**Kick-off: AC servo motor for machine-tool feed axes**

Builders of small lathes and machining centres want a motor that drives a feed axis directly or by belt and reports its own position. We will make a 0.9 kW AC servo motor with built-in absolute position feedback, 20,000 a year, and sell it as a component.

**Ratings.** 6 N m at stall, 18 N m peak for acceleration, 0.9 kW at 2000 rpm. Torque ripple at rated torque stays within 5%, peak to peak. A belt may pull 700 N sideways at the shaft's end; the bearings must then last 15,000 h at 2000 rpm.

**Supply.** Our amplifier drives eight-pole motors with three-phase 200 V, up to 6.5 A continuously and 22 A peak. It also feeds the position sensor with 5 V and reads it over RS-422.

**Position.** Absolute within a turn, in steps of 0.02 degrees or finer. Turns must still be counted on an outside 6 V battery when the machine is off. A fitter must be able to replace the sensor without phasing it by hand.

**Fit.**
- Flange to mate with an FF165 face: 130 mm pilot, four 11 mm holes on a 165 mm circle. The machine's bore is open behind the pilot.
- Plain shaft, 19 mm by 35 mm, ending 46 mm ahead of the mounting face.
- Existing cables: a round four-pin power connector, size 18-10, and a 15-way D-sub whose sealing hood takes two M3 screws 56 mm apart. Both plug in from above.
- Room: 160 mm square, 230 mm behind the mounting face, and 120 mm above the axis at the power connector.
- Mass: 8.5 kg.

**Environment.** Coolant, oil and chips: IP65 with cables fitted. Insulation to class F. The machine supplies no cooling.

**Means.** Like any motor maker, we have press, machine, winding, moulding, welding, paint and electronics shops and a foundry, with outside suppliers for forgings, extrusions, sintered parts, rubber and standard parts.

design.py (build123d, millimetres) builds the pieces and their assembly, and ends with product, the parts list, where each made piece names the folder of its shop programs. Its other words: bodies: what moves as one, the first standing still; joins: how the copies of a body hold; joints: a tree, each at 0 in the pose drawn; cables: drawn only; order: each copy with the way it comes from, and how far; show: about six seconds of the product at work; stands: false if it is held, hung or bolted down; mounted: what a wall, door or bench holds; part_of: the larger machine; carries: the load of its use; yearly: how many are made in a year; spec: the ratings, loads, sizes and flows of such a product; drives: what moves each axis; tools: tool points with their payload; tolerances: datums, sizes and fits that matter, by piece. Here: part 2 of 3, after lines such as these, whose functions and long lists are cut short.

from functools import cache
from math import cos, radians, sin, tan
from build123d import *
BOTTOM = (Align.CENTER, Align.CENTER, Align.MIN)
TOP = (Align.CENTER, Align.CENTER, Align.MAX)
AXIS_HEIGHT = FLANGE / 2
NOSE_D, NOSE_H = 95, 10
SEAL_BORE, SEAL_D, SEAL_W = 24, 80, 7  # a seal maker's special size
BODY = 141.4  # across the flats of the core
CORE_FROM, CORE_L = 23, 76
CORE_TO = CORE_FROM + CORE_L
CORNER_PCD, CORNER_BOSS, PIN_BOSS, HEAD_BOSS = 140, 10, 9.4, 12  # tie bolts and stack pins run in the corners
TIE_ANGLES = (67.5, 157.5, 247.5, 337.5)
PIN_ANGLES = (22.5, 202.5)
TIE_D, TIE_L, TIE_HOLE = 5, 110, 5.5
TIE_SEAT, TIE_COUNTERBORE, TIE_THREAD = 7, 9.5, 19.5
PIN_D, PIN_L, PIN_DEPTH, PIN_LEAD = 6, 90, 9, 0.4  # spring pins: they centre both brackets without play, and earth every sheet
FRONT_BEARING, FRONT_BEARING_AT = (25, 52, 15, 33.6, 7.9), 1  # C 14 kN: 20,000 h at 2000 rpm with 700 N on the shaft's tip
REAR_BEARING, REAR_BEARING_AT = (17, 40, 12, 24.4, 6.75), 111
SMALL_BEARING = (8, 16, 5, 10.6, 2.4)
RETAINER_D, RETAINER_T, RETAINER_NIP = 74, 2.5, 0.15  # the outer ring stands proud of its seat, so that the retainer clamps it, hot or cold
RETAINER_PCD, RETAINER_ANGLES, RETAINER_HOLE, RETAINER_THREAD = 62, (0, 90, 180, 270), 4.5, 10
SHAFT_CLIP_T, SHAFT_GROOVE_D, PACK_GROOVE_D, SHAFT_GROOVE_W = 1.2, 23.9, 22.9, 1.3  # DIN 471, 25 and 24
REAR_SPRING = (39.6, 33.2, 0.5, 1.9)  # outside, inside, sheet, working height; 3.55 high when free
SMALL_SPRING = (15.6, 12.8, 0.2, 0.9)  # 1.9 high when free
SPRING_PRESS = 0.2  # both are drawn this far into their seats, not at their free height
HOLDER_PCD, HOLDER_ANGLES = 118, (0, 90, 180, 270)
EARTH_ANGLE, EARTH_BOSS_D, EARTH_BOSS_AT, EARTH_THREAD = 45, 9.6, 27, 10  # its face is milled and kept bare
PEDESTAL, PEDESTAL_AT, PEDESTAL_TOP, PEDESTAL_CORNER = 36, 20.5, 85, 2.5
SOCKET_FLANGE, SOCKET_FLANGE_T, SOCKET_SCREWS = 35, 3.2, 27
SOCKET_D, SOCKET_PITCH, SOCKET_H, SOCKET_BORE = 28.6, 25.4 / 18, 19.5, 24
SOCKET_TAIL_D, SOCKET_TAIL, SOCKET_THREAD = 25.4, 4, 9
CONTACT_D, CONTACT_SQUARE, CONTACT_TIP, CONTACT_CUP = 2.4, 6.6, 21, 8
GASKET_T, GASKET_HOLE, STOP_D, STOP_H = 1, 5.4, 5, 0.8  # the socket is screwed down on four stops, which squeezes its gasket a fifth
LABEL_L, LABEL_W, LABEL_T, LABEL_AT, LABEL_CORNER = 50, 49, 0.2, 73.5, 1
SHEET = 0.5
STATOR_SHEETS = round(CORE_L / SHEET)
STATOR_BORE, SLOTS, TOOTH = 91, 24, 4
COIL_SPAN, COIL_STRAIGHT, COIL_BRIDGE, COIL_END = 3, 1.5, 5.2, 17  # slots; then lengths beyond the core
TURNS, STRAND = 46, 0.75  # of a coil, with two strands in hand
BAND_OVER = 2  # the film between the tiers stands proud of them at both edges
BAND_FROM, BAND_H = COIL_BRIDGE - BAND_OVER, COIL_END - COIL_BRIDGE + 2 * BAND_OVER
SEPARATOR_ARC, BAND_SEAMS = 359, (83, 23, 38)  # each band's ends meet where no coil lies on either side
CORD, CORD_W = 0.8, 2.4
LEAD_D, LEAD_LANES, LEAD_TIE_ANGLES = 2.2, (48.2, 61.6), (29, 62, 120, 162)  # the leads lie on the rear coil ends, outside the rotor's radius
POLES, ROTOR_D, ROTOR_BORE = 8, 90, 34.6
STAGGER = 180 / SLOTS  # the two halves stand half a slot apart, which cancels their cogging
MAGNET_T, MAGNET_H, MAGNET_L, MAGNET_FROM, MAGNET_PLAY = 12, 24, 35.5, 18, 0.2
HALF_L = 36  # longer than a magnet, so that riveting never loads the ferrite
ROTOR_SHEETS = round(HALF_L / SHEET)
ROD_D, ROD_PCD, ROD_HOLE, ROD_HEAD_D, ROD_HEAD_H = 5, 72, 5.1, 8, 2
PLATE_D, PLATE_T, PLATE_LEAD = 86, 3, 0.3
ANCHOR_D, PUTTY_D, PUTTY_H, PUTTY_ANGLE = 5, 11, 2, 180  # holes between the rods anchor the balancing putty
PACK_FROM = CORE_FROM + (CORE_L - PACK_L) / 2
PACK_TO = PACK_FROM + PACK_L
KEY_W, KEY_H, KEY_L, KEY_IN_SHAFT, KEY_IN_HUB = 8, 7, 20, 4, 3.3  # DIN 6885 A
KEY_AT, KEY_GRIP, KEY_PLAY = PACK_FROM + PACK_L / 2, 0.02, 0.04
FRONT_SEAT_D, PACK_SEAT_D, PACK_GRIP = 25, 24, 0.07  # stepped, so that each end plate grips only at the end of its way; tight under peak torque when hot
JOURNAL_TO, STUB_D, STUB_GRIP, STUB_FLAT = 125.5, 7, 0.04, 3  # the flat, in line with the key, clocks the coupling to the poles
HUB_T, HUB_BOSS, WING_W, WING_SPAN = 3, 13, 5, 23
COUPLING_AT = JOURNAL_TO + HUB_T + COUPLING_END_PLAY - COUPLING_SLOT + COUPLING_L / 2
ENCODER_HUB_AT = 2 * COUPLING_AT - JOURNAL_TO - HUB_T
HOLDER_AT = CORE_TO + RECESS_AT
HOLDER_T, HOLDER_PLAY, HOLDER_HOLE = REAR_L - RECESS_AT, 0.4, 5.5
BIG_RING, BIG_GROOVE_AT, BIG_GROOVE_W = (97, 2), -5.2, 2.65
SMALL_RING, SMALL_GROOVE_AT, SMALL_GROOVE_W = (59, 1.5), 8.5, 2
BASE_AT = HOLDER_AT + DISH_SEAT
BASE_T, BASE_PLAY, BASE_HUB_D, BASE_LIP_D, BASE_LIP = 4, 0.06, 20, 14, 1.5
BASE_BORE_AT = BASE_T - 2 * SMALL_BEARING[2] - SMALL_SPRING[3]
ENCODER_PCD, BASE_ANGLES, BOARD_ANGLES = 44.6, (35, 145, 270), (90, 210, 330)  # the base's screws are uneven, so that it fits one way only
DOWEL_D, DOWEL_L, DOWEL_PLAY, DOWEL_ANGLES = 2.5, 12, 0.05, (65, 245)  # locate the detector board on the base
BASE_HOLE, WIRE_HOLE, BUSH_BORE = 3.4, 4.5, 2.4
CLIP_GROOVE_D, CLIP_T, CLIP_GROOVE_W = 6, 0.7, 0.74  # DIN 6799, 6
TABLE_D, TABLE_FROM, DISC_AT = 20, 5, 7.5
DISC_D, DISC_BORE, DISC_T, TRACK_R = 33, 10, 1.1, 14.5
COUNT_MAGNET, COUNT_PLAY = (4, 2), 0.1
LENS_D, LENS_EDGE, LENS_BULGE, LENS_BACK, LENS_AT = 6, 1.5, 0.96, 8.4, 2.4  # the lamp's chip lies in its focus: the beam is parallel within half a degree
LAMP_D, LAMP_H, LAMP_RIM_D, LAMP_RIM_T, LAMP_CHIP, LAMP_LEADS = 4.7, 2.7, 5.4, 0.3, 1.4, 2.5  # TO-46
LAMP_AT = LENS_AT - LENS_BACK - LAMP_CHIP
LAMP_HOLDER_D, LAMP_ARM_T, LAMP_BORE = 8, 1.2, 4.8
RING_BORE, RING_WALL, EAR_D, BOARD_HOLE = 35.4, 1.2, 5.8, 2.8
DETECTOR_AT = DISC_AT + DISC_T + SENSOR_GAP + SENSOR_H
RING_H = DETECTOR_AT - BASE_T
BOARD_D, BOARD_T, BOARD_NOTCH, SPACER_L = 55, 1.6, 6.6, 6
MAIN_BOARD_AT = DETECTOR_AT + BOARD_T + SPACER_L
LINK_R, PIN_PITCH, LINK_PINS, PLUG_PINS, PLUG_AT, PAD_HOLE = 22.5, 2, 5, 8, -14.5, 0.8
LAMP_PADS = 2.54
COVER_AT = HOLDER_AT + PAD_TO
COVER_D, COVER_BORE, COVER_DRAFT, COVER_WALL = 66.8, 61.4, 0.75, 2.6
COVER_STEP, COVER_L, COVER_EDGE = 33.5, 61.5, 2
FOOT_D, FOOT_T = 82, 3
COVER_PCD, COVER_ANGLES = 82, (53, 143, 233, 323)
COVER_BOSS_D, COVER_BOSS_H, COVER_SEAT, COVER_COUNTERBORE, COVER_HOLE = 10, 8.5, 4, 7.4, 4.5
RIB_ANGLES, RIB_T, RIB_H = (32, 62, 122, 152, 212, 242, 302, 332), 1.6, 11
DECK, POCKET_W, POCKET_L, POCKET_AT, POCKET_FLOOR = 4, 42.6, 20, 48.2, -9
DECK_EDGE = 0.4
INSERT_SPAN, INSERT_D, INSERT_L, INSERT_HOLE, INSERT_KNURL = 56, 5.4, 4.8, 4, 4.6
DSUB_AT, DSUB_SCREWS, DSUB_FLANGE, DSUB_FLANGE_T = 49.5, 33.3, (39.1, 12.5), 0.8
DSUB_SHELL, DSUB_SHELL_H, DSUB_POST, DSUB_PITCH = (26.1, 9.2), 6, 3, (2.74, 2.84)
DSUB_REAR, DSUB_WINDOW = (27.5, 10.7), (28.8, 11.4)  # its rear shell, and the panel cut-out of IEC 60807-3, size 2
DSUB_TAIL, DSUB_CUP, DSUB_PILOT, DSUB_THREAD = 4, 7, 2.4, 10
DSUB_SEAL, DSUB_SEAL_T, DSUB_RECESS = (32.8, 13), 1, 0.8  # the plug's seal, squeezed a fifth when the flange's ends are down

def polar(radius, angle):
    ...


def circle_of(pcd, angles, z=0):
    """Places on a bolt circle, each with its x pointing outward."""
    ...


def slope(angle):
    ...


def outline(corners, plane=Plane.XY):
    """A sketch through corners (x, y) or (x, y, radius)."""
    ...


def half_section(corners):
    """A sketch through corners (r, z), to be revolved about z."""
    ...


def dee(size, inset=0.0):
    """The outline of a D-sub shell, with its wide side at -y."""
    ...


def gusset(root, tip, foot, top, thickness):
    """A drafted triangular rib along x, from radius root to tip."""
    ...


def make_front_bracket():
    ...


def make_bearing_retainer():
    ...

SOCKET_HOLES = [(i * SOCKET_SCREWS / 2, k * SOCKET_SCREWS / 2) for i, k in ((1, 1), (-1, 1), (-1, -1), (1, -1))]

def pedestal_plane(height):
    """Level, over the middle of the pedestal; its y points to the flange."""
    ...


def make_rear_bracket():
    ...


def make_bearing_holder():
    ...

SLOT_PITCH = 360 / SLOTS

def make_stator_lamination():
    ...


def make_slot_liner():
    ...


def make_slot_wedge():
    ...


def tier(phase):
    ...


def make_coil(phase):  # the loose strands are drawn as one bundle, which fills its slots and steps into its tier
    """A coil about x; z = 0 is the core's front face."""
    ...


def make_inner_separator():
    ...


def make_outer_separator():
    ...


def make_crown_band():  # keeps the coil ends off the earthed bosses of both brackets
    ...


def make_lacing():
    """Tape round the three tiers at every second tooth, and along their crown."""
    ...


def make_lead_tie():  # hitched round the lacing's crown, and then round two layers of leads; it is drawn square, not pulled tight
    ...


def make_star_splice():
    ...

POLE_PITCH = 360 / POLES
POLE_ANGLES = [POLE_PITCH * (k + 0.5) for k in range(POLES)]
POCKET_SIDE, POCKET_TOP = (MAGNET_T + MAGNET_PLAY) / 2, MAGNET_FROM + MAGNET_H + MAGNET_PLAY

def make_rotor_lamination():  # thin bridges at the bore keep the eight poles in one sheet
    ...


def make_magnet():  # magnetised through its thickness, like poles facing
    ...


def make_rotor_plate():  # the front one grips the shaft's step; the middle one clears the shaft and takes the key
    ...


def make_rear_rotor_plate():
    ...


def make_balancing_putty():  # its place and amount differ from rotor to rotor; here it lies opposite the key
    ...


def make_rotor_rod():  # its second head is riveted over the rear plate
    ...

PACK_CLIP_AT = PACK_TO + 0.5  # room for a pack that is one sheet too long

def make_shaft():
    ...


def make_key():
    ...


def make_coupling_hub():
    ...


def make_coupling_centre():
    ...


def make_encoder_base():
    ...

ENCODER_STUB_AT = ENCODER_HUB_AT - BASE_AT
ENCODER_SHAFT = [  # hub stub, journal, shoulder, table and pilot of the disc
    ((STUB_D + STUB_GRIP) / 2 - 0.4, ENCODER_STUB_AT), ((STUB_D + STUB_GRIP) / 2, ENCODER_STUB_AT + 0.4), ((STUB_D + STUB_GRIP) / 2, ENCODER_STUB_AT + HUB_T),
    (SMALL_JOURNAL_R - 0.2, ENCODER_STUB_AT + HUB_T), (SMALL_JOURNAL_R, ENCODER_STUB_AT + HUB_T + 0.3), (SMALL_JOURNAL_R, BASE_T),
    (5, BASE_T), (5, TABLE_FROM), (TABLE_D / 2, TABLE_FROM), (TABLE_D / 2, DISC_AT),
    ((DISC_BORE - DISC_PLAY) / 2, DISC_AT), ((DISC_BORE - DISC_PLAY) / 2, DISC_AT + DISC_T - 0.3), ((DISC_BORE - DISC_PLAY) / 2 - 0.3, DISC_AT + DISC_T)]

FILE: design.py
def make_encoder_shaft():
    z, groove = BASE_BORE_AT - CLIP_GROOVE_W, CLIP_GROOVE_D / 2
    with BuildPart() as shaft:
        revolve(half_section([(0, ENCODER_SHAFT[0][1]), *ENCODER_SHAFT, (0, ENCODER_SHAFT[-1][1])]), Axis.Z)
        revolve(half_section([(groove, z), (groove + 2, z), (groove + 2, BASE_BORE_AT), (groove, BASE_BORE_AT)]), Axis.Z, mode=Mode.SUBTRACT)
        with Locations((STUB_FLAT, 0, ENCODER_STUB_AT)):
            Box(1, STUB_D, HUB_T, align=(Align.MIN, Align.CENTER, Align.MIN), mode=Mode.SUBTRACT)
        with Locations((0, 0, DISC_AT + DISC_T)):  # pocket of the turn counter's magnet
            Cylinder((COUNT_MAGNET[0] + COUNT_PLAY) / 2, COUNT_MAGNET[1], align=TOP, mode=Mode.SUBTRACT)
    return shaft.part


BUSH_AT, LAMP_SEAT = ENCODER_PCD / 2 - TRACK_R, LAMP_AT + LAMP_RIM_T


def make_lamp_holder():  # spaces lamp and lens; its arm stops under the base and carries a bush for the lamp's wires
    r, bore, seat, bush, top = LAMP_HOLDER_D / 2 - 0.05, LAMP_BORE / 2, LENS_D / 2 + 0.05, WIRE_HOLE / 2 - 0.12, LENS_AT + LENS_EDGE
    with BuildPart() as holder:
        revolve(half_section([(bore, LAMP_SEAT), (r - 0.15, LAMP_SEAT), (r, -LAMP_ARM_T), (r - 0.05, top - 0.3), (r - 0.25, top),
                              (seat + 0.05, top), (seat, LENS_AT), (bore + 0.2, LENS_AT)]), Axis.Z)
        with BuildSketch(), Locations((BUSH_AT, 0)):
            Circle(bush + 0.6)
            Rectangle(BUSH_AT - r + 0.9, 3, align=(Align.MAX, Align.CENTER))
        extrude(amount=-LAMP_ARM_T)
        with Locations((BUSH_AT, 0)):
            Cone(bush, bush - 0.07, BASE_T + 0.5, align=BOTTOM)
        with Locations((BUSH_AT, 0, -LAMP_ARM_T)):
            Cone(BUSH_BORE / 2 + 0.08, BUSH_BORE / 2, LAMP_ARM_T + BASE_T + 0.5, align=BOTTOM, mode=Mode.SUBTRACT)
    return holder.part


def make_dust_ring():
    inner, lean = RING_BORE / 2, RING_H * slope(1)
    with BuildPart() as ring:
        revolve(half_section([(inner, 0), (inner + RING_WALL + lean, 0), (inner + RING_WALL, RING_H), (inner + lean, RING_H)]), Axis.Z)
        with BuildSketch(), Locations(*circle_of(ENCODER_PCD, BOARD_ANGLES)):
            Circle(EAR_D / 2 + lean)
            Rectangle(ENCODER_PCD / 2 - inner - 0.6, RING_WALL + lean, align=(Align.MAX, Align.CENTER))
        extrude(amount=RING_H, taper=1)
        with Locations(*circle_of(ENCODER_PCD, BOARD_ANGLES)):
            Cone(BOARD_HOLE / 2, BOARD_HOLE / 2 + lean, RING_H, align=BOTTOM, mode=Mode.SUBTRACT)
    return ring.part


LINK_GRID = [(i * PIN_PITCH / 2, ((LINK_PINS - 1) / 2 - k) * PIN_PITCH) for k in range(LINK_PINS) for i in (-1, 1)]
PLUG_ROW = [(k - (PLUG_PINS - 1) / 2) * PIN_PITCH for k in range(PLUG_PINS)]


DETECTOR_DOWELS = [polar(ENCODER_PCD / 2, 180 - a) for a in DOWEL_ANGLES]


def board(pads, dowels=()):
    with BuildPart() as plate:
        with BuildSketch():
            Circle(BOARD_D / 2)
            with Locations(*circle_of(ENCODER_PCD, BASE_ANGLES)):  # notches over the screws of the base
                Circle(BOARD_NOTCH / 2, mode=Mode.SUBTRACT)
                Rectangle(BOARD_D / 2, BOARD_NOTCH, align=(Align.MIN, Align.CENTER), mode=Mode.SUBTRACT)
            with Locations(*circle_of(ENCODER_PCD, BOARD_ANGLES)):
                Circle(BOARD_HOLE / 2, mode=Mode.SUBTRACT)
            with Locations(*pads):
                Circle(PAD_HOLE / 2, mode=Mode.SUBTRACT)
            for place in dowels:
                with Locations(place):
                    Circle((DOWEL_D + DOWEL_PLAY) / 2, mode=Mode.SUBTRACT)
        extrude(amount=BOARD_T)
    return plate.part


def make_detector_board():  # fitted face down, toward the disc
    return board([(LINK_R + x, y) for x, y in LINK_GRID] + [(-ENCODER_PCD / 2, k * LAMP_PADS / 2) for k in (-1, 1)], DETECTOR_DOWELS)


def make_main_board():
    return board([(x - LINK_R, y) for x, y in LINK_GRID] + [(x, PLUG_AT) for x in PLUG_ROW])


def make_board_link():
    with BuildPart() as link:
        Box(2 * PIN_PITCH, LINK_PINS * PIN_PITCH, SPACER_L, align=BOTTOM)
        with Locations(*[(x, y, SPACER_L / 2) for x, y in LINK_GRID]):
            Box(0.5, 0.5, SPACER_L + 2 * BOARD_T + 2)
    return link.part


HEADER, PLUG, PLUG_H = (17.9, 4.5, 6), (16.6, 3.3), 8  # 8 ways at 2 mm


def make_signal_header():
    with BuildPart() as header:
        Box(*HEADER, align=BOTTOM)
        with Locations((0, 0, 1.5)):
            Box(PLUG[0], PLUG[1], HEADER[2], align=BOTTOM, mode=Mode.SUBTRACT)
        with Locations((0, HEADER[1] / 2, 1.5)):  # keyway
            Box(6, 2, HEADER[2], align=BOTTOM, mode=Mode.SUBTRACT)
        with Locations(*[(x, 0) for x in PLUG_ROW]):
            Box(0.5, 0.5, BOARD_T + 1.2, align=TOP)
    return header.part


def make_harness_plug():
    with BuildPart() as plug, Locations((0, 0, 1.5)):
        Box(PLUG[0], PLUG[1], PLUG_H - 1.5, align=BOTTOM)
        with Locations((0, PLUG[1] / 2, 0)):
            Box(5.8, 1.2, PLUG_H - 1.5, align=BOTTOM)
    return plug.part


# ---------------------------------------------------------------- encoder cover

def cover_radius(z, diameter=COVER_D):
    return diameter / 2 - z * slope(COVER_DRAFT)


def deck_plane(height, z):
    """Level, at z along the cover; its y points to the flange."""
    return Plane((0, height, z), x_dir=(1, 0, 0), z_dir=(0, 1, 0))


def wedge_along(corners, z_from, z_to):
    """A prism along z, drafted so that it is slimmest at z_from."""
    with BuildPart() as prism:
        extrude(outline([(x, -y, *rest) for x, y, *rest in corners], Plane((0, 0, z_to), x_dir=(1, 0, 0), z_dir=(0, 0, -1))), amount=z_to - z_from, taper=0.6)
    return prism.part


def box_corners(x0, x1, y0, y1, radius):
    return [(x0, y0, radius), (x1, y0, radius), (x1, y1, radius), (x0, y1, radius)]


@cache
def cover_pocket():
    """Pocket, window and holes of the deck, which a slide forms."""
    with BuildPart() as pocket:
        with BuildSketch(Plane((0, DECK, POCKET_AT), x_dir=(1, 0, 0), z_dir=(0, -1, 0))):
            RectangleRounded(POCKET_W, POCKET_L, 0.6)
        extrude(amount=DECK - POCKET_FLOOR, taper=1)
        with BuildSketch(deck_plane(POCKET_FLOOR, DSUB_AT)):
            add(dee(DSUB_WINDOW))
        extrude(amount=-DSUB_TAIL - 0.5, taper=0.5)
        with BuildSketch(deck_plane(POCKET_FLOOR, DSUB_AT)):
            RectangleRounded(DSUB_SEAL[0] + 0.5, DSUB_SEAL[1] + 0.5, 1)
        extrude(amount=-DSUB_RECESS)
        with Locations(deck_plane(POCKET_FLOOR, DSUB_AT)), GridLocations(DSUB_SCREWS, 0, 2, 1):
            Cone(DSUB_PILOT / 2 - 0.1, DSUB_PILOT / 2, DSUB_THREAD, align=TOP)
        with Locations(deck_plane(DECK, DSUB_AT)), GridLocations(INSERT_SPAN, 0, 2, 1):
            Cone(INSERT_HOLE / 2 - 0.06, INSERT_HOLE / 2, INSERT_L + 0.5, align=TOP)
            Cylinder(INSERT_D / 2, 0.6, align=TOP)
    return pocket.part


@cache
def make_encoder_cover():
    wall, crown, inside_end = COVER_WALL, 0.7, COVER_L - COVER_WALL
    with BuildPart() as tail:  # the lower half runs on under the deck
        revolve(half_section([(0, 0), (cover_radius(0), 0), (cover_radius(COVER_L), COVER_L, COVER_EDGE), (0, COVER_L)]), Axis.Z)
        split(bisect_by=deck_plane(DECK, 0), keep=Keep.BOTTOM)
        chamfer(tail.faces().sort_by(Axis.Y)[-1].edges().sort_by(Axis.Z)[1:], DECK_EDGE)
    with BuildPart() as room:
        revolve(half_section([(0, 0), (cover_radius(0, COVER_BORE), 0), (cover_radius(inside_end, COVER_BORE), inside_end, 1), (0, inside_end)]), Axis.Z)
        add(wedge_along(box_corners(-40, 40, DECK - wall - 0.3, 40, 1), COVER_STEP - wall, COVER_L), mode=Mode.SUBTRACT)
        half, under = POCKET_W / 2 + wall - 0.3, POCKET_FLOOR - wall + 0.2
        add(wedge_along(box_corners(-half, half, under, 10, 2), POCKET_AT - POCKET_L / 2 - wall + 0.2, COVER_L), mode=Mode.SUBTRACT)
        for x in (-1, 1):  # bosses of the inserts and of the plug's screws
            add(wedge_along(box_corners(x * INSERT_SPAN / 2 - 6, x * INSERT_SPAN / 2 + 6, DECK - INSERT_L - 1.6, 10, 2), DSUB_AT - 4, COVER_L), mode=Mode.SUBTRACT)
            add(wedge_along(box_corners(x * DSUB_SCREWS / 2 - 2.9, x * DSUB_SCREWS / 2 + 2.9, POCKET_FLOOR - DSUB_THREAD - 1.4, 0, 2), DSUB_AT - 3, COVER_L), mode=Mode.SUBTRACT)
    with BuildPart() as cover:
        revolve(half_section([(0, 0), (FOOT_D / 2, 0), (FOOT_D / 2 - 0.1, FOOT_T, 0.5), (cover_radius(FOOT_T), FOOT_T, 0.8),
                              (cover_radius(COVER_STEP), COVER_STEP, COVER_EDGE), (0, COVER_STEP + crown)]), Axis.Z)
        add(tail.part)
        with BuildSketch(), Locations(*circle_of(COVER_PCD, COVER_ANGLES)):
            Circle(COVER_BOSS_D / 2 + 0.1)
            Rectangle((COVER_PCD - COVER_D) / 2 + 1.5, 3.2, align=(Align.MAX, Align.CENTER))
        extrude(amount=COVER_BOSS_H, taper=1)
        with Locations(*[Rot(Z=a) for a in RIB_ANGLES]):
            add(gusset(COVER_D / 2 - 1, FOOT_D / 2 - 0.6, FOOT_T - 0.1, FOOT_T + RIB_H + 1, RIB_T))
        add(room.part, mode=Mode.SUBTRACT)
        Cone(COVER_BORE / 2 + 0.6, COVER_BORE / 2 - 0.1, 1.6, align=BOTTOM, mode=Mode.SUBTRACT)  # lead-in for the O-ring
        add(cover_pocket(), mode=Mode.SUBTRACT)
        with Locations(*circle_of(COVER_PCD, COVER_ANGLES)):
            Cone(COVER_HOLE / 2, COVER_HOLE / 2 + 0.05, COVER_SEAT, align=BOTTOM, mode=Mode.SUBTRACT)
            with Locations((0, 0, COVER_SEAT)):
                Cone(COVER_COUNTERBORE / 2, COVER_COUNTERBORE / 2 + 0.08, COVER_BOSS_H - COVER_SEAT, align=BOTTOM, mode=Mode.SUBTRACT)
    return cover.part


# ---------------------------------------------------------------- flat pieces

def make_socket_gasket():
    with BuildPart() as gasket:
        with BuildSketch():
            RectangleRounded(SOCKET_FLANGE, SOCKET_FLANGE, 3)
            Circle(SOCKET_TAIL_D / 2 + 0.3, mode=Mode.SUBTRACT)
            with Locations(*SOCKET_HOLES):
                Circle(GASKET_HOLE / 2, mode=Mode.SUBTRACT)
        extrude(amount=GASKET_T)
    return gasket.part


def make_label():
    with BuildPart() as label:
        with BuildSketch():
            RectangleRounded(LABEL_L, LABEL_W, LABEL_CORNER)
        extrude(amount=LABEL_T)
    return label.part


# ---------------------------------------------------------------- bought parts

# Seen on the pins, A to D run clockwise from the key; they carry U, V, W and earth
CONTACTS = [(i * CONTACT_SQUARE / 2, k * CONTACT_SQUARE / 2) for i, k in ((-1, -1), (-1, 1), (1, 1), (1, -1))]


def make_power_socket():
    r, root, top = SOCKET_D / 2, SOCKET_D / 2 - 0.8, SOCKET_FLANGE_T + SOCKET_H
    first = SOCKET_FLANGE_T + 3.2
    thread = [p for k in range(10) for p in ((r, first + (k + 0.4) * SOCKET_PITCH), (r, first + (k + 0.55) * SOCKET_PITCH), (root, first + (k + 1) * SOCKET_PITCH))]
    with BuildPart() as socket:
        with BuildSketch():
            RectangleRounded(SOCKET_FLANGE, SOCKET_FLANGE, 3)
            with Locations(*SOCKET_HOLES):
                Circle(1.6, mode=Mode.SUBTRACT)
        extrude(amount=SOCKET_FLANGE_T)
        revolve(half_section([(0, -SOCKET_TAIL), (SOCKET_TAIL_D / 2, -SOCKET_TAIL), (SOCKET_TAIL_D / 2, 1), (root + 0.3, 1), (root + 0.3, first), *thread, (root, top - 0.3), (root - 0.3, top),
                              (SOCKET_BORE / 2 + 0.2, top), (SOCKET_BORE / 2, top - 0.3), (SOCKET_BORE / 2, 7), (0, 7)]), Axis.Z)
        with Locations((0, -SOCKET_BORE / 2, 7)):  # key
            Box(1.6, 3.6, top - 8, align=BOTTOM)
        with Locations(*CONTACTS):
            Cylinder(CONTACT_D / 2, 2 * top, mode=Mode.SUBTRACT)
    return socket.part


def make_pin(d, tip, cup):
    """A round-nosed contact from its solder cup at -cup to its tip."""
    with BuildPart() as pin:
        with Locations((0, 0, -cup)):
            Cylinder(d / 2, tip + cup, align=BOTTOM)
        fillet(pin.edges().sort_by(Axis.Z)[-1], 0.45 * d)
    return pin.part


# Seen on the pins with the wide row up, pin 1 is at the left, which is +x
DSUB_PINS = [((3.5 - k) * DSUB_PITCH[0], -DSUB_PITCH[1] / 2) for k in range(8)] + [((3 - k) * DSUB_PITCH[0], DSUB_PITCH[1] / 2) for k in range(7)]


def make_signal_plug():
    with BuildPart() as shell:
        with BuildSketch():
            RectangleRounded(*DSUB_FLANGE, 1)
        extrude(amount=DSUB_FLANGE_T)
        extrude(dee(DSUB_SHELL), amount=DSUB_FLANGE_T + DSUB_SHELL_H)
        extrude(dee(DSUB_SHELL, 0.45), amount=DSUB_FLANGE_T + DSUB_SHELL_H, mode=Mode.SUBTRACT)
        extrude(dee(DSUB_REAR), amount=-DSUB_TAIL)
        extrude(dee(DSUB_REAR, 0.45), amount=-DSUB_TAIL, mode=Mode.SUBTRACT)
        with GridLocations(DSUB_SCREWS, 0, 2, 1):
            Cylinder(2.2, DSUB_FLANGE_T + DSUB_POST, align=BOTTOM)
            Cylinder(1.55, DSUB_FLANGE_T + DSUB_POST, align=BOTTOM, mode=Mode.SUBTRACT)
    return shell.part


def make_signal_insulator():
    with BuildPart() as insulator:
        extrude(dee(DSUB_SHELL, 0.45), amount=DSUB_FLANGE_T)
        extrude(dee(DSUB_REAR, 0.45), amount=-DSUB_TAIL)
        with Locations(*DSUB_PINS):
            Cylinder(0.5, 3 * DSUB_TAIL, mode=Mode.SUBTRACT)
    return insulator.part


def make_signal_seal():
    with BuildPart() as seal:
        with BuildSketch():
            RectangleRounded(*DSUB_SEAL, 1)
            add(dee(DSUB_REAR), mode=Mode.SUBTRACT)
            with GridLocations(DSUB_SCREWS, 0, 2, 1):
                Circle(1.55, mode=Mode.SUBTRACT)
        extrude(amount=DSUB_SEAL_T)
    return seal.part


def make_insert():  # its knurl melts 0.3 a side into the hole's wall, and is drawn at the hole's size
    r = INSERT_HOLE / 2
    with BuildPart() as insert:
        revolve(half_section([(1.5, -INSERT_L), (r - 0.2, -INSERT_L), (r - 0.01, 0.4 - INSERT_L), (r + 0.035, -0.6), (INSERT_D / 2, -0.6), (INSERT_D / 2, 0), (1.8, 0), (1.5, -0.3)]), Axis.Z)
    return insert.part


def make_shaft_seal():
    """The air side lies on z = 0: a ribbed rubber face on a steel case, a dust lip and a sprung lip."""
    r, o, w = SEAL_BORE / 2, SEAL_D / 2, SEAL_W
    with BuildPart() as seal:
        revolve(half_section([(o - 0.6, 0), (o, 0.6), (o, w - 0.7), (o - 0.6, w), (o - 2.2, w), (o - 2.2, 3.6), (r + 3, 3.6), (r + 3.2, w - 0.4), (r + 1.4, w - 0.4),
                              (r, w - 1.8), (r + 1.2, 3), (r, 2.2), (r, 1.8), (r + 2, 1.8), (r + 2.6, 2.8), (r + 5, 2.8), (r + 5.6, 0.9), (26, 0.9), (27, 1.4), (29.5, 1.4),
                              (31, 0), (33, 0), (33.3, 0.4), (33.6, 0)]), Axis.Z)
        for radius, count, z in ((36, 8, 0), (22, 6, 0.9)):  # paired marks of the pins that held the case in the mould
            with PolarLocations(radius, count, 10), Locations((0, -1, z), (0, 1, z)):
                Box(2, 0.7, 1, mode=Mode.SUBTRACT)
    return seal.part


def make_ring(outside, inside, height):
    with BuildPart() as ring:
        Cylinder(outside / 2, height, align=BOTTOM)
        Cylinder(inside / 2, height, align=BOTTOM, mode=Mode.SUBTRACT)
    return ring.part


def make_inner_ring(bore, outside, width, land, ball):
    with BuildPart() as ring:
        add(make_ring(land, bore, width))
        with Locations((0, 0, width / 2)):
            Torus((bore + outside) / 4, ball / 2 + 0.03, mode=Mode.SUBTRACT)
    return ring.part


def make_outer_ring(bore, outside, width, land, ball):
    """With both shields, and with the balls as one round track that runs in the inner ring's raceway."""
    r, o, rim = land / 2 + 0.1, outside / 2, (outside - land + bore) / 2
    with BuildPart() as ring:
        revolve(half_section([(r, 0.3), (rim, 0.3), (rim, 0), (o, 0), (o, width), (rim, width), (rim, width - 0.3), (r, width - 0.3)]), Axis.Z)
        with Locations((0, 0, width / 2)):
            Torus((bore + outside) / 4, ball / 2)
    return ring.part


def make_wave_spring(outside, inside, sheet, high):
    wave, turns = (high + SPRING_PRESS - sheet) / 2, range(0, 360, 10)
    edges = [Edge.make_spline([(*polar(d / 2, a), wave + wave * cos(radians(3 * a))) for a in turns], periodic=True) for d in (inside, outside)]
    with BuildPart() as spring:
        extrude(Face.make_surface_from_curves(*edges), amount=sheet, dir=(0, 0, 1))
    return spring.part


def make_circlip(groove):
    inner, width, lug, gap = groove / 2, 3, 4.4, 4.2
    with BuildPart() as clip:
        with BuildSketch():
            with Locations((0, 0.2 * width)):
                Circle(inner + 0.8 * width)
            Rectangle(gap + 8, inner + lug, align=(Align.CENTER, Align.MAX))
            Circle(inner + lug, mode=Mode.INTERSECT)
            Circle(inner, mode=Mode.SUBTRACT)
            Rectangle(gap, 2 * inner, align=(Align.CENTER, Align.MAX), mode=Mode.SUBTRACT)
            with Locations(*circle_of(2 * inner + lug + 0.4, (-106.5, -73.5))):
                Circle(1, mode=Mode.SUBTRACT)
        extrude(amount=SHAFT_CLIP_T)
    return clip.part


def make_e_clip():
    with BuildPart() as clip:
        with BuildSketch():
            Circle(6)
            Circle(CLIP_GROOVE_D / 2, mode=Mode.SUBTRACT)
            Rectangle(7, 5.3, align=(Align.MIN, Align.CENTER), mode=Mode.SUBTRACT)
        extrude(amount=CLIP_T)
    return clip.part


def make_o_ring(bore, cord):
    with BuildPart() as ring:
        Torus((bore + cord) / 2, cord / 2)
    return ring.part


def make_lock_washer(outside, inside, height):
    with BuildPart() as washer:
        add(make_ring(outside, inside, height))
        with Locations(Location((outside / 2, 0, height / 2), (30, 0, 0))):
            Box(outside / 2, 0.3, 4 * height, mode=Mode.SUBTRACT)
    return washer.part


def make_toothed_washer():  # drawn pressed flat
    with BuildPart() as washer:
        add(make_ring(8, 4.3, TOOTHED_T))
        with PolarLocations(4, 11):
            Box(2, 0.4, 4 * TOOTHED_T, mode=Mode.SUBTRACT)
    return washer.part


def make_cap_screw(d, length):
    head, key = {3: (5.5, 2.5), 4: (7, 3), 5: (8.5, 4)}[d]
    with BuildPart() as screw:
        revolve(half_section([(0, -length), (0.38 * d, -length), (d / 2, 0.12 * d - length), (d / 2, 0), (head / 2, 0), (head / 2, 0.9 * d), (head / 2 - 0.1 * d, d), (0, d)]), Axis.Z)
        with BuildSketch(Plane.XY.offset(d)):
            RegularPolygon(key / 2, 6, major_radius=False)
        extrude(amount=-0.55 * d, mode=Mode.SUBTRACT)
    return screw.part


def make_pan_screw(d, length, point=0.12):
    head, high = {2.5: (5, 2.1), 2.9: (5.5, 2.4), 3: (5.6, 2.4), 4: (8, 3.1)}[d]
    with BuildPart() as screw:
        revolve(half_section([(0, -length), (max(0.5 - point, 0.1) * d, -length), (d / 2, point * d - length), (d / 2, 0), (head / 2, 0), (head / 2, high, 0.55 * high), (0, high)]), Axis.Z)
        for turn in (0, 90):
            recess = [(-0.28 * head, high), (-0.08 * head, 0.4 * high), (0.08 * head, 0.4 * high), (0.28 * head, high)]
            extrude(outline(recess, Plane.XZ.rotated((0, 0, turn))), amount=0.06 * head, both=True, mode=Mode.SUBTRACT)
    return screw.part

def make_stack_pin():  # ISO 13337, drawn closed to its hole
    r, wall, nose = PIN_D / 2, 0.75, 1.3
    with BuildPart() as pin:
        revolve(half_section([(r - wall, 0), (r - wall / 2, 0), (r, nose), (r, PIN_L - nose), (r - wall / 2, PIN_L), (r - wall, PIN_L)]), Axis.Z)
        Box(PIN_D, 0.7, PIN_L, align=(Align.MIN, Align.CENTER, Align.MIN), mode=Mode.SUBTRACT)
    return pin.part


def make_round(d, length, edge):
    with BuildPart() as pin:
        Cylinder(d / 2, length, align=BOTTOM)
        chamfer(pin.edges().filter_by(GeomType.CIRCLE), edge)
    return pin.part


TERMINAL_T, TERMINAL_END, TERMINAL_TUBE, TOOTHED_T = 0.8, 12, 3.9, 0.5  # DIN 46234, 4-2.5, on a DIN 6798 washer


def make_earth_terminal():
    with BuildPart() as lug:
        with BuildSketch():
            Circle(4)
            Rectangle(TERMINAL_END - 4, 3.6, align=(Align.MIN, Align.CENTER))
            Circle(2.15, mode=Mode.SUBTRACT)
        extrude(amount=TERMINAL_T)
        with BuildSketch(Plane.YZ.offset(TERMINAL_END)), Locations((0, TERMINAL_TUBE / 2 + 0.05)):
            Circle(TERMINAL_TUBE / 2)
            Circle(1.15, mode=Mode.SUBTRACT)
        extrude(amount=-5)
    return lug.part


def make_lamp():
    with BuildPart() as lamp:
        revolve(half_section([(0, 0), (LAMP_RIM_D / 2, 0), (LAMP_RIM_D / 2, LAMP_RIM_T), (LAMP_D / 2, LAMP_RIM_T), (LAMP_D / 2, LAMP_H, 0.3), (0, LAMP_H)]), Axis.Z)
        with GridLocations(LAMP_PADS, 0, 2, 1):
            Cylinder(0.25, LAMP_LEADS, align=TOP)
    return lamp.part


def make_lens():
    with BuildPart() as lens:
        with BuildSketch(Plane.XZ):
            with BuildLine():
                TangentArc((0, LENS_EDGE + LENS_BULGE), (LENS_D / 2, LENS_EDGE), tangent=(1, 0))
                Polyline((LENS_D / 2, LENS_EDGE), (LENS_D / 2, 0), (0, 0), (0, LENS_EDGE + LENS_BULGE))
            make_face()
        revolve(axis=Axis.Z)
    return lens.part


# ---------------------------------------------------------------- places

MOTOR = Location(Plane.YZ.shift_origin((0, 0, AXIS_HEIGHT)))
FLIP = Rot(Y=180)


def at(station, angle=0, radius=0):
    """On the motor's axis, or at an angle and radius about it, with z toward the encoder."""
    return MOTOR * Location((*polar(radius, angle), station), (0, 0, angle))


SOCKET_SEAT = at(CORE_TO) * Location(pedestal_plane(PEDESTAL_TOP))
SOCKET_PLACE = SOCKET_SEAT * Pos(Z=STOP_H)
DSUB_PLACE = at(COVER_AT) * Location(deck_plane(POCKET_FLOOR, DSUB_AT))
PLUG_PLACE = at(BASE_AT + MAIN_BOARD_AT + BOARD_T) * Pos(Y=PLUG_AT)
EARTH_HEADING = EARTH_ANGLE - 90
EARTH_PLACE = at(CORE_TO + EARTH_BOSS_AT - TOOTHED_T, EARTH_ANGLE, HOLDER_PCD / 2) * Rot(Z=EARTH_HEADING - EARTH_ANGLE) * Rot(X=180)
LAMP_PLACE = at(BASE_AT + LAMP_AT, 0, TRACK_R) * Rot(Z=90)
COIL_ANGLES = [[(COIL_SPAN / 2 + 2 * phase + 6 * k) * SLOT_PITCH for k in range(4)] for phase in range(3)]
STAR_ANGLE = COIL_ANGLES[2][2]
HALVES = ((PACK_FROM + PLATE_T, -STAGGER / 2), (PACK_FROM + 2 * PLATE_T + HALF_L, STAGGER / 2))  # station and angle
SHEET_WAYS = (Pos(), Pos(Z=SHEET) * Rot(X=180))
SMALL_BEARINGS_AT = (BASE_AT + BASE_BORE_AT, BASE_AT + BASE_T - SMALL_BEARING[2])

if __name__ == "__main__":
    stator_sheet, rotor_sheet, magnet = make_stator_lamination(), make_rotor_lamination(), make_magnet()
    liner, wedge, coils = make_slot_liner(), make_slot_wedge(), [make_coil(phase) for phase in range(3)]
    inner_band, outer_band, crown_band, lacing = make_inner_separator(), make_outer_separator(), make_crown_band(), make_lacing()
    plate, rod, hub, putty, lead_tie = make_rotor_plate(), make_rotor_rod(), make_coupling_hub(), make_balancing_putty(), make_lead_tie()
    stack_pin, tie_bolt, tie_washer = make_stack_pin(), make_cap_screw(TIE_D, TIE_L), make_lock_washer(8.8, 5.1, 1.6)
    holder_screw, cover_screw, base_screw = make_cap_screw(5, 16), make_cap_screw(4, 12), make_cap_screw(3, 10)
    holder_washer, retainer_screw, dowel = make_lock_washer(9.2, 5.1, 1.2), make_cap_screw(4, 10), make_round(DOWEL_D, DOWEL_L, 0.3)
    socket_screw, board_screw, plug_screw = make_pan_screw(3, 10), make_pan_screw(2.5, 20), make_pan_screw(2.9, 13, 0.8)
    socket_washer, spacer, insert = make_lock_washer(6.2, 3.1, 0.8), make_ring(5, 2.7, SPACER_L), make_insert()
    contact, signal_pin = make_pin(CONTACT_D, CONTACT_TIP, CONTACT_CUP), make_pin(1, DSUB_SHELL_H, DSUB_CUP)
    small_inner, small_outer = make_inner_ring(*SMALL_BEARING), make_outer_ring(*SMALL_BEARING)
    band_stations = (CORE_FROM - BAND_FROM - BAND_H, CORE_TO + BAND_FROM)
    assembly = Compound(children=[
        at(0) * make_front_bracket(),  # Front bracket-1
        at(CORE_TO) * make_rear_bracket(),  # Rear bracket-1
        at(HOLDER_AT) * make_bearing_holder(),  # Bearing holder-1
        *[at(CORE_FROM + k * SHEET) * stator_sheet for k in range(STATOR_SHEETS)],  # Stator lamination
        *[at(CORE_FROM + (CORE_L - PIN_L) / 2, a, CORNER_PCD / 2) * stack_pin for a in PIN_ANGLES],  # Stack pin
        *[at(TIE_SEAT, a, CORNER_PCD / 2) * FLIP * tie_washer for a in TIE_ANGLES],  # Tie washer
        *[at(TIE_SEAT - 1.6, a, CORNER_PCD / 2) * FLIP * tie_bolt for a in TIE_ANGLES],  # Tie bolt
        *[at(CORE_FROM, k * SLOT_PITCH) * liner for k in range(SLOTS)],  # Slot liner
        *[at(CORE_FROM, k * SLOT_PITCH) * wedge for k in range(SLOTS)],  # Slot wedge
        *[at(CORE_FROM, a) * coils[0] for a in COIL_ANGLES[0]],  # Coil U
        *[at(CORE_FROM, a) * coils[1] for a in COIL_ANGLES[1]],  # Coil V
        *[at(CORE_FROM, a) * coils[2] for a in COIL_ANGLES[2]],  # Coil W
        *[at(x, BAND_SEAMS[0]) * inner_band for x in band_stations],  # Inner separator
        *[at(x, BAND_SEAMS[1]) * outer_band for x in band_stations],  # Outer separator
        *[at(x, BAND_SEAMS[2]) * crown_band for x in band_stations],  # Crown band
        at(CORE_FROM - BAND_FROM) * Rot(Z=SLOT_PITCH) * FLIP * lacing,  # Lacing-1
        at(CORE_TO + BAND_FROM) * lacing,  # Lacing-2
        *[at(CORE_TO + BAND_FROM + BAND_H + CORD, a) * lead_tie for a in LEAD_TIE_ANGLES],  # Lead tie
        at(CORE_TO + COIL_END, STAR_ANGLE, sum(tier(2)) / 2) * make_star_splice(),  # Star splice-1
        EARTH_PLACE * Pos(Z=-TOOTHED_T) * make_toothed_washer(),  # Toothed washer-1
        EARTH_PLACE * make_earth_terminal(),  # Earth terminal-1
        EARTH_PLACE * Pos(Z=TERMINAL_T) * make_lock_washer(7, 4.1, 1.2),  # Earth washer-1
        EARTH_PLACE * Pos(Z=TERMINAL_T + 1.2) * make_pan_screw(4, 10),  # Earth screw-1
        at(-NOSE_H) * make_shaft_seal(),  # Shaft seal-1
        at(FRONT_BEARING_AT - RETAINER_T) * make_bearing_retainer(),  # Bearing retainer-1
        *[at(FRONT_BEARING_AT - RETAINER_T, a, RETAINER_PCD / 2) * FLIP * retainer_screw for a in RETAINER_ANGLES],  # Retainer screw
        at(FRONT_BEARING_AT) * make_outer_ring(*FRONT_BEARING),  # Front bearing outer-1
        at(FRONT_BEARING_AT) * make_inner_ring(*FRONT_BEARING),  # Front bearing inner-1
        at(REAR_BEARING_AT) * make_outer_ring(*REAR_BEARING),  # Rear bearing outer-1
        at(REAR_BEARING_AT) * make_inner_ring(*REAR_BEARING),  # Rear bearing inner-1
        at(REAR_BEARING_AT + REAR_BEARING[2]) * make_wave_spring(*REAR_SPRING),  # Wave spring-1
        at(HOLDER_AT + BIG_GROOVE_AT + BIG_GROOVE_W / 2) * make_o_ring(*BIG_RING),  # Holder O-ring-1
        at(HOLDER_AT + SMALL_GROOVE_AT + SMALL_GROOVE_W / 2) * make_o_ring(*SMALL_RING),  # Cover O-ring-1
        *[at(HOLDER_AT + HOLDER_T, a, HOLDER_PCD / 2) * holder_washer for a in HOLDER_ANGLES],  # Holder washer
        *[at(HOLDER_AT + HOLDER_T + 1.2, a, HOLDER_PCD / 2) * holder_screw for a in HOLDER_ANGLES],  # Holder screw
        at(0) * make_shaft(),  # Shaft-1
        at(KEY_AT, 0, PACK_SEAT_D / 2 - KEY_IN_SHAFT) * Rot(Y=90) * make_key(),  # Key-1
        at(FRONT_BEARING_AT - SHAFT_CLIP_T) * make_circlip(SHAFT_GROOVE_D),  # Shaft circlip-1
        at(PACK_CLIP_AT) * make_circlip(PACK_GROOVE_D),  # Pack circlip-1
        *[at(PACK_FROM + k * (PLATE_T + HALF_L)) * plate for k in range(2)],  # Rotor plate
        at(PACK_TO - PLATE_T) * make_rear_rotor_plate(),  # Rear rotor plate-1
        *[at(x + k * SHEET, a) * way * rotor_sheet for (x, a), way in zip(HALVES, SHEET_WAYS) for k in range(ROTOR_SHEETS)],  # Rotor lamination
        *[at(x, a + k * POLE_PITCH, POCKET_TOP - MAGNET_H) * magnet for x, a in HALVES for k in range(POLES)],  # Magnet
        at(PACK_FROM, PUTTY_ANGLE, ROD_PCD / 2) * FLIP * putty,  # Balancing putty-1
        at(PACK_TO, PUTTY_ANGLE, ROD_PCD / 2) * putty,  # Balancing putty-2
        *[at(PACK_FROM, a, ROD_PCD / 2) * rod for a in POLE_ANGLES],  # Rotor rod
        at(JOURNAL_TO) * hub,  # Coupling hub-1
        at(COUPLING_AT) * make_coupling_centre(),  # Coupling centre-1
        at(ENCODER_HUB_AT, 90) * hub,  # Coupling hub-2
        at(BASE_AT) * make_encoder_base(),  # Encoder base-1
        *[at(BASE_AT + BASE_T, a, ENCODER_PCD / 2) * base_screw for a in BASE_ANGLES],  # Base screw
        *[at(BASE_AT, a, ENCODER_PCD / 2) * dowel for a in DOWEL_ANGLES],  # Board dowel
        at(BASE_AT, 90) * make_encoder_shaft(),  # Encoder shaft-1
        at(BASE_AT + DISC_AT + DISC_T - COUNT_MAGNET[1]) * make_round(*COUNT_MAGNET, 0.1),  # Counter magnet-1
        *[at(x) * small_outer for x in SMALL_BEARINGS_AT],  # Encoder bearing outer
        *[at(x) * small_inner for x in SMALL_BEARINGS_AT],  # Encoder bearing inner
        at(SMALL_BEARINGS_AT[0] + SMALL_BEARING[2]) * make_wave_spring(*SMALL_SPRING),  # Encoder spring-1
        at(SMALL_BEARINGS_AT[0] - CLIP_T) * make_e_clip(),  # Encoder clip-1
        at(BASE_AT + DISC_AT) * make_ring(DISC_D, DISC_BORE, DISC_T),  # Code disc-1
        at(BASE_AT, 0, TRACK_R) * make_lamp_holder(),  # Lamp holder-1
        LAMP_PLACE * make_lamp(),  # Lamp-1
        at(BASE_AT + LENS_AT, 0, TRACK_R) * make_lens(),  # Collimating lens-1
        at(BASE_AT + BASE_T) * make_dust_ring(),  # Dust ring-1
        at(BASE_AT + DETECTOR_AT + BOARD_T) * FLIP * make_detector_board(),  # Detector board-1
        at(BASE_AT + MAIN_BOARD_AT - SPACER_L) * Pos(X=-LINK_R) * make_board_link(),  # Board link-1
        *[at(BASE_AT + MAIN_BOARD_AT - SPACER_L, a, ENCODER_PCD / 2) * spacer for a in BOARD_ANGLES],  # Board spacer
        at(BASE_AT + MAIN_BOARD_AT) * make_main_board(),  # Main board-1
        *[at(BASE_AT + MAIN_BOARD_AT + BOARD_T, a, ENCODER_PCD / 2) * board_screw for a in BOARD_ANGLES],  # Board screw
        PLUG_PLACE * make_signal_header(),  # Signal header-1
        PLUG_PLACE * make_harness_plug(),  # Harness plug-1
        at(COVER_AT) * make_encoder_cover(),  # Encoder cover-1
        *[at(COVER_AT + COVER_SEAT, a, COVER_PCD / 2) * cover_screw for a in COVER_ANGLES],  # Cover screw
        *[at(COVER_AT) * Location(deck_plane(DECK, DSUB_AT)) * Pos(X=k * INSERT_SPAN / 2) * insert for k in (-1, 1)],  # Hood insert
        DSUB_PLACE * make_signal_plug(),  # Signal plug-1
        DSUB_PLACE * make_signal_insulator(),  # Signal insulator-1
        DSUB_PLACE * Pos(Z=-DSUB_RECESS) * make_signal_seal(),  # Signal seal-1
        *[DSUB_PLACE * Pos(x, y) * signal_pin for x, y in DSUB_PINS],  # Signal pin
        *[DSUB_PLACE * Pos(k * DSUB_SCREWS / 2, 0, DSUB_FLANGE_T + DSUB_POST) * plug_screw for k in (-1, 1)],  # Plug screw
        SOCKET_SEAT * make_socket_gasket(),  # Socket gasket-1
        SOCKET_PLACE * make_power_socket(),  # Power socket-1
        *[SOCKET_PLACE * Pos(x, y) * contact for x, y in CONTACTS],  # Power contact
        *[SOCKET_PLACE * Pos(x, y, SOCKET_FLANGE_T) * socket_washer for x, y in SOCKET_HOLES],  # Socket washer
        *[SOCKET_PLACE * Pos(x, y, SOCKET_FLANGE_T + 0.8) * socket_screw for x, y in SOCKET_HOLES],  # Socket screw
        Location((LABEL_AT, 0, AXIS_HEIGHT + BODY / 2)) * make_label(),  # Label-1
    ])


# ---------------------------------------------------------------- wiring

CROWN = CORE_TO + COIL_END
LANDING = 9  # degrees from a coil's middle to where its wire ends leave


def spot(place):
    return [round(v, 2) for v in place.position]


def waypoint(station, angle, radius, axial=0.0, round_about=0.0, outward=0.0):
    """A point of a lead, and its heading along, round and away from the axis."""
    c, s = polar(1, angle)
    return ["frame", spot(at(station, angle, radius)), [axial, round(outward * c - round_about * s, 3), round(outward * s + round_about * c, 3)]]


def in_trough(radius, start, end):
    """Sleeved wire that leaves a coil and runs round on its tier, between the bands and under the lacing."""
    way, steps = 1 if end > start else -1, max(round((abs(end - start) - 12) / 15), 1)
    between = [start + way * 6 + (end - start - way * 12) * k / steps for k in range(steps + 1)]
    return [waypoint(CROWN, start, radius, 0.4, way), *[waypoint(CROWN + 1, a, radius, 0, way) for a in between]]


def landing(radius, angle, way, steep=0.4):
    return waypoint(CROWN, angle, radius, -steep, way)


def cup(k):
    return ["frame", spot(SOCKET_PLACE * Pos(*CONTACTS[k], -CONTACT_CUP)), [0, 0, -1]]


FIRST_COILS = (COIL_ANGLES[0][1], COIL_ANGLES[1][1], COIL_ANGLES[2][0])
TIER_MIDDLES = [sum(tier(phase)) / 2 for phase in range(3)]
coil_links = [[*in_trough(r + 1.1, a + LANDING, a + 90 - LANDING), landing(r + 1.1, a + 90 - LANDING, 1)]
              for r, first in zip(TIER_MIDDLES, FIRST_COILS) for a in (first, first + 90, first + 180)]
# The tails of U and V climb over the bands to the splice, which lies on W
star_tails = [[*in_trough(r - 1.1, first + 270 + LANDING, STAR_ANGLE + 38),
               *([waypoint(CROWN + 4.4, STAR_ANGLE + 33, r - 1.1, 0, -1), waypoint(CROWN + 4.4, STAR_ANGLE + 14, TIER_MIDDLES[2] + 1.2 * k, 0, -1)] if k < 2 else []),
               waypoint(CROWN + 1.5, STAR_ANGLE + 4.8, TIER_MIDDLES[2] + (0, 1.2, -1.2)[k], 0, -1)]
              for k, (r, first) in enumerate(zip(TIER_MIDDLES, FIRST_COILS))]
INSIDE, OUTSIDE = LEAD_LANES
LAYERS = [CROWN + BAND_OVER + 2 * CORD + (LEAD_D + 0.1) * (k + 0.5) for k in range(2)]


def bight(station, apex, way):
    """A lead's U-turn at that angle: out on the outer lane and back on the inner one if way is 1, the reverse if it is -1."""
    first, second = LEAD_LANES[::-way]
    return [waypoint(station, apex - way * 7, first, 0, way), waypoint(station, apex, (INSIDE + OUTSIDE) / 2, 0, 0, -way), waypoint(station, apex - way * 7, second, 0, -way)]


# The socket is soldered 25 mm above its seat. That slack is then drawn back through the open rear, laid in bights on the coil ends and tied, before the rotor goes in
phase_leads = [
    [cup(0), waypoint(LAYERS[1], 98, 66, 0, 0.7, -0.7), waypoint(LAYERS[1], 110, OUTSIDE, 0, 1), waypoint(LAYERS[1], 126, OUTSIDE, 0, 1), *bight(LAYERS[1], 150, 1),
     waypoint(LAYERS[1], 134, INSIDE, 0, -1), waypoint(LAYERS[0], 118, INSIDE, 0, -1), landing(TIER_MIDDLES[0], FIRST_COILS[0] - LANDING, -1, 0.8)],
    [cup(1), waypoint(LAYERS[0] - 0.6, 97.5, 66, 0.25, 0.65, -0.7), *[waypoint(LAYERS[0], a, OUTSIDE, 0, 1) for a in (110, 128, 146)], *bight(LAYERS[0], 171, 1),
     waypoint(LAYERS[0], 159, INSIDE, 0, -1), waypoint(LAYERS[0], 147, 52.5, 0, -1, 0.35), landing(TIER_MIDDLES[1] - 0.8, FIRST_COILS[1] - LANDING - 1, -1, 1.4)],
    [cup(2), waypoint(LAYERS[0] - 0.8, 84.5, 65, 0.2, -0.35, -0.9), waypoint(LAYERS[0], 79, 54.5, 0, -0.6, -0.8), waypoint(LAYERS[0], 67, INSIDE, 0, -1), *bight(LAYERS[0], 52, -1),
     waypoint(LAYERS[0], 64, OUTSIDE, 0, 1), landing(TIER_MIDDLES[2] + 0.7, FIRST_COILS[2] - LANDING / 2, 1, 0.6)]]
EARTH_END = CORE_TO + EARTH_BOSS_AT - TOOTHED_T - TERMINAL_TUBE / 2
earth_lead = [cup(3), waypoint(LAYERS[1], 83, 65, 0, -0.35, -0.9), waypoint(LAYERS[1], 78, 54.5, 0, -0.6, -0.8), waypoint(LAYERS[1], 66, INSIDE, 0, -1), waypoint(LAYERS[1], 47, INSIDE, 0, -1),
              *bight(EARTH_END, 20, -1), ["frame", spot(EARTH_PLACE * Pos(TERMINAL_END, 0, TERMINAL_TUBE / 2)), [0, *polar(-1, EARTH_HEADING)]]]
SIGNALS = {8: "red", 14: "orange", 6: "yellow", 13: "white", 5: "green", 12: "blue", 10: "grey", 1: "black"}  # +5 V, +6 VA, *REQ, *SD, REQ, SD, 0 VA, 0 V


def signal_wire(x, pin):
    """From the harness plug in a loop behind the main board, so that the cover lifts 60 mm to unplug it."""
    side, (pin_x, pin_y), high = (1 if x > 0 else -1), DSUB_PINS[pin - 1], PLUG_H - 0.55 * (abs(x) + 1)
    on_plug = lambda across, up, along, heading: ["frame", spot(PLUG_PLACE * Pos(across, up, along)), heading]
    return [on_plug(x, 0, PLUG_H, [1, 0, 0]), on_plug(x, 3.6, PLUG_H + 3.6, [0, 0, 1]), on_plug(x, 18, high, [0, 0, 1]),
            on_plug(x + 7.5 * side, 25.5, high, [0, side, 0]), on_plug(x + 15 * side, 18, high, [0, 0, -1]), on_plug(x + 15 * side, 8, high, [0, 0, -1]),
            on_plug(pin_x + 3 * side, -5, high + 7.5, [0.7, -0.2 * side, -0.4]),
            ["frame", spot(DSUB_PLACE * Pos(pin_x, 6, -DSUB_CUP - 4.5)), [1, 0, 0]], ["frame", spot(DSUB_PLACE * Pos(pin_x, pin_y, -DSUB_CUP)), [0, 0, 1]]]


signal_wires = [signal_wire(x, pin) for x, pin in zip(PLUG_ROW, SIGNALS)]
LAMP_TIPS = BASE_AT + LAMP_AT - LAMP_LEADS
lamp_wires = [[["frame", spot(at(LAMP_TIPS) * Pos(TRACK_R, k * LAMP_PADS / 2)), [0, 1, 0]],
               ["frame", spot(at(LAMP_TIPS) * Pos(ENCODER_PCD / 2 - 4, k)), [0, 1, 0]],
               ["frame", spot(at(LAMP_TIPS + 4) * Pos(ENCODER_PCD / 2, k * 0.55)), [1, 0, 0]],
               ["frame", spot(at(BASE_AT + BASE_T) * Pos(ENCODER_PCD / 2, k * 0.55)), [1, 0, 0]],
               ["frame", spot(at(BASE_AT + DETECTOR_AT) * Pos(ENCODER_PCD / 2, k * LAMP_PADS / 2)), [1, 0, 0]]] for k in (-1, 1)]


# ---------------------------------------------------------------- product

def copies(name, count, first=1):
    return [f"{name}-{k}" for k in range(first, first + count)]


def put(names, way=None, travel=None, **more):
    step = {"put": [names] if isinstance(names, str) else names, **more}
    return {**step, "from": way, "travel": travel} if way else step


def made(folder, material, finish, **more):
    return {"folder": folder, "material": material, "finish": finish, **more}


def bought(name, material, finish, grams, **more):
    return {"bought": name, "material": material, "finish": finish, "grams": grams, **more}


FRONT, REAR, UP = [-1, 0, 0], [1, 0, 0], [0, 0, 1]
BLACK, SHEET_STEEL = "#1b1d1f paint", "electrical steel M400-50A"
WIRE = f"enamelled copper winding wire 2 x {STRAND} mm, class F, {TURNS} turns, 5.6 A"
POWER_SOCKET = "power socket MS3102E18-10P, sealed, 4 pins, 500 V, 23 A"
SIGNAL_PLUG = "D-sub plug DA-15, male, sealed, solder cups, 3 A"
stator_sheets, rotor_sheets = copies("Stator lamination", STATOR_SHEETS), copies("Rotor lamination", 2 * ROTOR_SHEETS)
rotor_halves, end_plates = (rotor_sheets[:ROTOR_SHEETS], rotor_sheets[ROTOR_SHEETS:]), ("Rotor plate-1", "Rear rotor plate-1")
lead_ties = copies("Lead tie", len(LEAD_TIE_ANGLES))
coil_copies = [copies(f"Coil {letter}", 4) for letter in "UVW"]
slot_of = lambda phase, k, side: (2 * phase + 6 * k + side * COIL_SPAN) % SLOTS + 1

product = {
    "name": "AC servo motor, 0.9 kW, 6 N m, 2000 rpm",
    "yearly": 20000,
    "part_of": "feed axis of a machine tool",
    "stands": False,
    "mounted": ["Front bracket-1"],
    "pieces": {
        "Front bracket": made("front_bracket", "aluminium A356", BLACK),
        "Bearing retainer": made("bearing_retainer", "steel DC01", "zinc steel"),
        "Rear bracket": made("rear_bracket", "aluminium A380", BLACK),
        "Bearing holder": made("bearing_holder", "aluminium A380", BLACK),
        "Stator lamination": made("stator_lamination", SHEET_STEEL, BLACK),  # only the bonded core's outside is painted, not each sheet
        # Liners, wedges, separators and bands are a class F laminate of polyester film and fleece
        "Slot liner": made("slot_liner", "PET", "white plastic"),
        "Slot wedge": made("slot_wedge", "PET", "white plastic", flexible=True),
        "Inner separator": made("inner_separator", "PET", "white plastic", flexible=True),
        "Outer separator": made("outer_separator", "PET", "white plastic", flexible=True),
        "Crown band": made("crown_band", "PET", "white plastic", flexible=True),
        "Shaft": made("shaft", "steel C45", "bright steel"),
        "Rotor lamination": made("rotor_lamination", SHEET_STEEL, "steel"),
        "Rotor plate": made("rotor_plate", "stainless steel 304", "stainless steel"),
        "Rear rotor plate": made("rear_rotor_plate", "stainless steel 304", "stainless steel"),
        "Rotor rod": made("rotor_rod", "stainless steel 304", "stainless steel", set=True),
        "Coupling hub": made("coupling_hub", "steel DC01", "blackened steel"),
        "Coupling centre": made("coupling_centre", "PPS-GF40", "black plastic"),
        "Encoder base": made("encoder_base", "aluminium A380", "aluminium"),
        "Encoder shaft": made("encoder_shaft", "stainless steel 303", "stainless steel"),
        "Lamp holder": made("lamp_holder", "PBT-GF30", "black plastic"),
        "Dust ring": made("dust_ring", "PBT-GF30", "black plastic"),
        "Detector board": made("detector_board", "FR4", "green"),
        "Main board": made("main_board", "FR4", "green"),
        "Encoder cover": made("encoder_cover", "PBT-GF30 V0", "#dc1f3a plastic"),
        "Socket gasket": made("socket_gasket", "rubber NBR", "black rubber"),
        "Label": made("label", "PET", "#f5e614 plastic"),
        "Coil U": bought(WIRE, "copper", "copper", 93),
        "Coil V": bought(WIRE, "copper", "copper", 96),
        "Coil W": bought(WIRE, "copper", "copper", 99),
        "Lacing": bought("polyester lacing tape 2.4 mm", "fabric", "white fabric", 2),
        "Lead tie": bought("polyester lacing tape 2.4 mm, knotted", "fabric", "white fabric", 0.1),
        "Star splice": bought("insulated crimp splice 3 x 1 mm2, 20 A", "copper", "white plastic", 0.8),
        "Magnet": bought(f"ferrite block magnet {MAGNET_L} x {MAGNET_H} x {MAGNET_T}, Br 0.45 T, HcJ 380 kA/m", "ferrite", "dark grey ceramic", 50),
        "Balancing putty": bought("epoxy balancing putty, class H", "epoxy resin", "blue plastic", 0.5),
        "Stack pin": bought(f"slotted spring pin ISO 13337 {PIN_D} x {PIN_L}, light duty, 18 kN", "spring steel", "bright spring steel", 8.3),
        "Tie bolt": {"bought": f"ISO4762 M{TIE_D}x{TIE_L}", "finish": "blackened steel"},
        "Tie washer": bought("spring lock washer M5, DIN 7980, square section, 5.1 x 8.8 x 1.6", "spring steel", "blackened steel", 0.4),
        "Earth terminal": bought("bare ring terminal DIN 46234, 2.5 mm2, M4", "copper, tinned", "tin", 0.7),
        "Earth washer": bought("spring lock washer M4, DIN 7980, square section, 4.1 x 7 x 1.2", "spring steel", "zinc steel", 0.2),
        "Toothed washer": bought("serrated lock washer M4, DIN 6798 A, 4.3 x 8 x 0.5", "spring steel", "zinc steel", 0.1),
        "Earth screw": {"bought": "ISO7045 M4x10"},
        "Shaft seal": bought(f"rotary shaft seal {SEAL_BORE} x {SEAL_D} x {SEAL_W}, type AS, nbr", "rubber NBR", "black rubber", 42),
        "Retainer screw": {"bought": "ISO4762 M4x10"},
        "Shaft circlip": bought("shaft circlip DIN 471 25 x 1.2, groove 23.9 x 1.3", "spring steel", "blackened spring steel", 1.9),
        "Pack circlip": bought("shaft circlip DIN 471 24 x 1.2, groove 22.9 x 1.3", "spring steel", "blackened spring steel", 1.8),
        "Front bearing outer": {"bought": "BEARING 6205"},
        "Front bearing inner": {"bought": "BEARING 6205"},
        "Rear bearing outer": {"bought": "BEARING 6203"},
        "Rear bearing inner": {"bought": "BEARING 6203"},
        "Encoder bearing outer": {"bought": "BEARING 688"},
        "Encoder bearing inner": {"bought": "BEARING 688"},
        "Wave spring": bought("wave spring washer for bearing 6203, 39.6 x 33.2 x 0.5, 70 N", "spring steel", "bright steel", 1.4, flexible=True),
        "Encoder spring": bought("wave spring washer for bearing 625, 15.6 x 12.8 x 0.2, 20 N", "spring steel", "bright steel", 0.1, flexible=True),
        "Encoder clip": {"bought": "DIN6799 6"},
        "Holder O-ring": {"bought": "ORING {}x{}".format(*BIG_RING)},
        "Cover O-ring": {"bought": "ORING {}x{}".format(*SMALL_RING)},
        "Holder screw": {"bought": "ISO4762 M5x16", "finish": "blackened steel"},
        "Holder washer": bought("spring lock washer M5, DIN 127 B, 5.1 x 9.2 x 1.2", "spring steel", "blackened steel", 0.4),
        "Key": bought("parallel key DIN6885 A 8 x 7 x 20, steel C45", "steel C45", "bright steel", 8),
        "Base screw": {"bought": "ISO4762 M3x10"},
        "Code disc": bought("encoder disc 33 x 10 x 1.1, chromium on glass, nonius tracks of 256, 255 and 240 lines", "glass", "clear", 2.1),
        # The encoder reaches about 100 C at stall torque, so its lamp, chips and connectors are grades for 110 C and more
        "Lamp": bought("point-source infrared LED for encoders, 850 nm, emitter 0.15 mm, TO-46 with flat window, 50 mA, to 125 C", "steel", "gold", 0.3),
        "Collimating lens": bought("singlet lens 6 mm, plano-convex, f 10 mm, glass", "glass", "clear glass", 0.14),
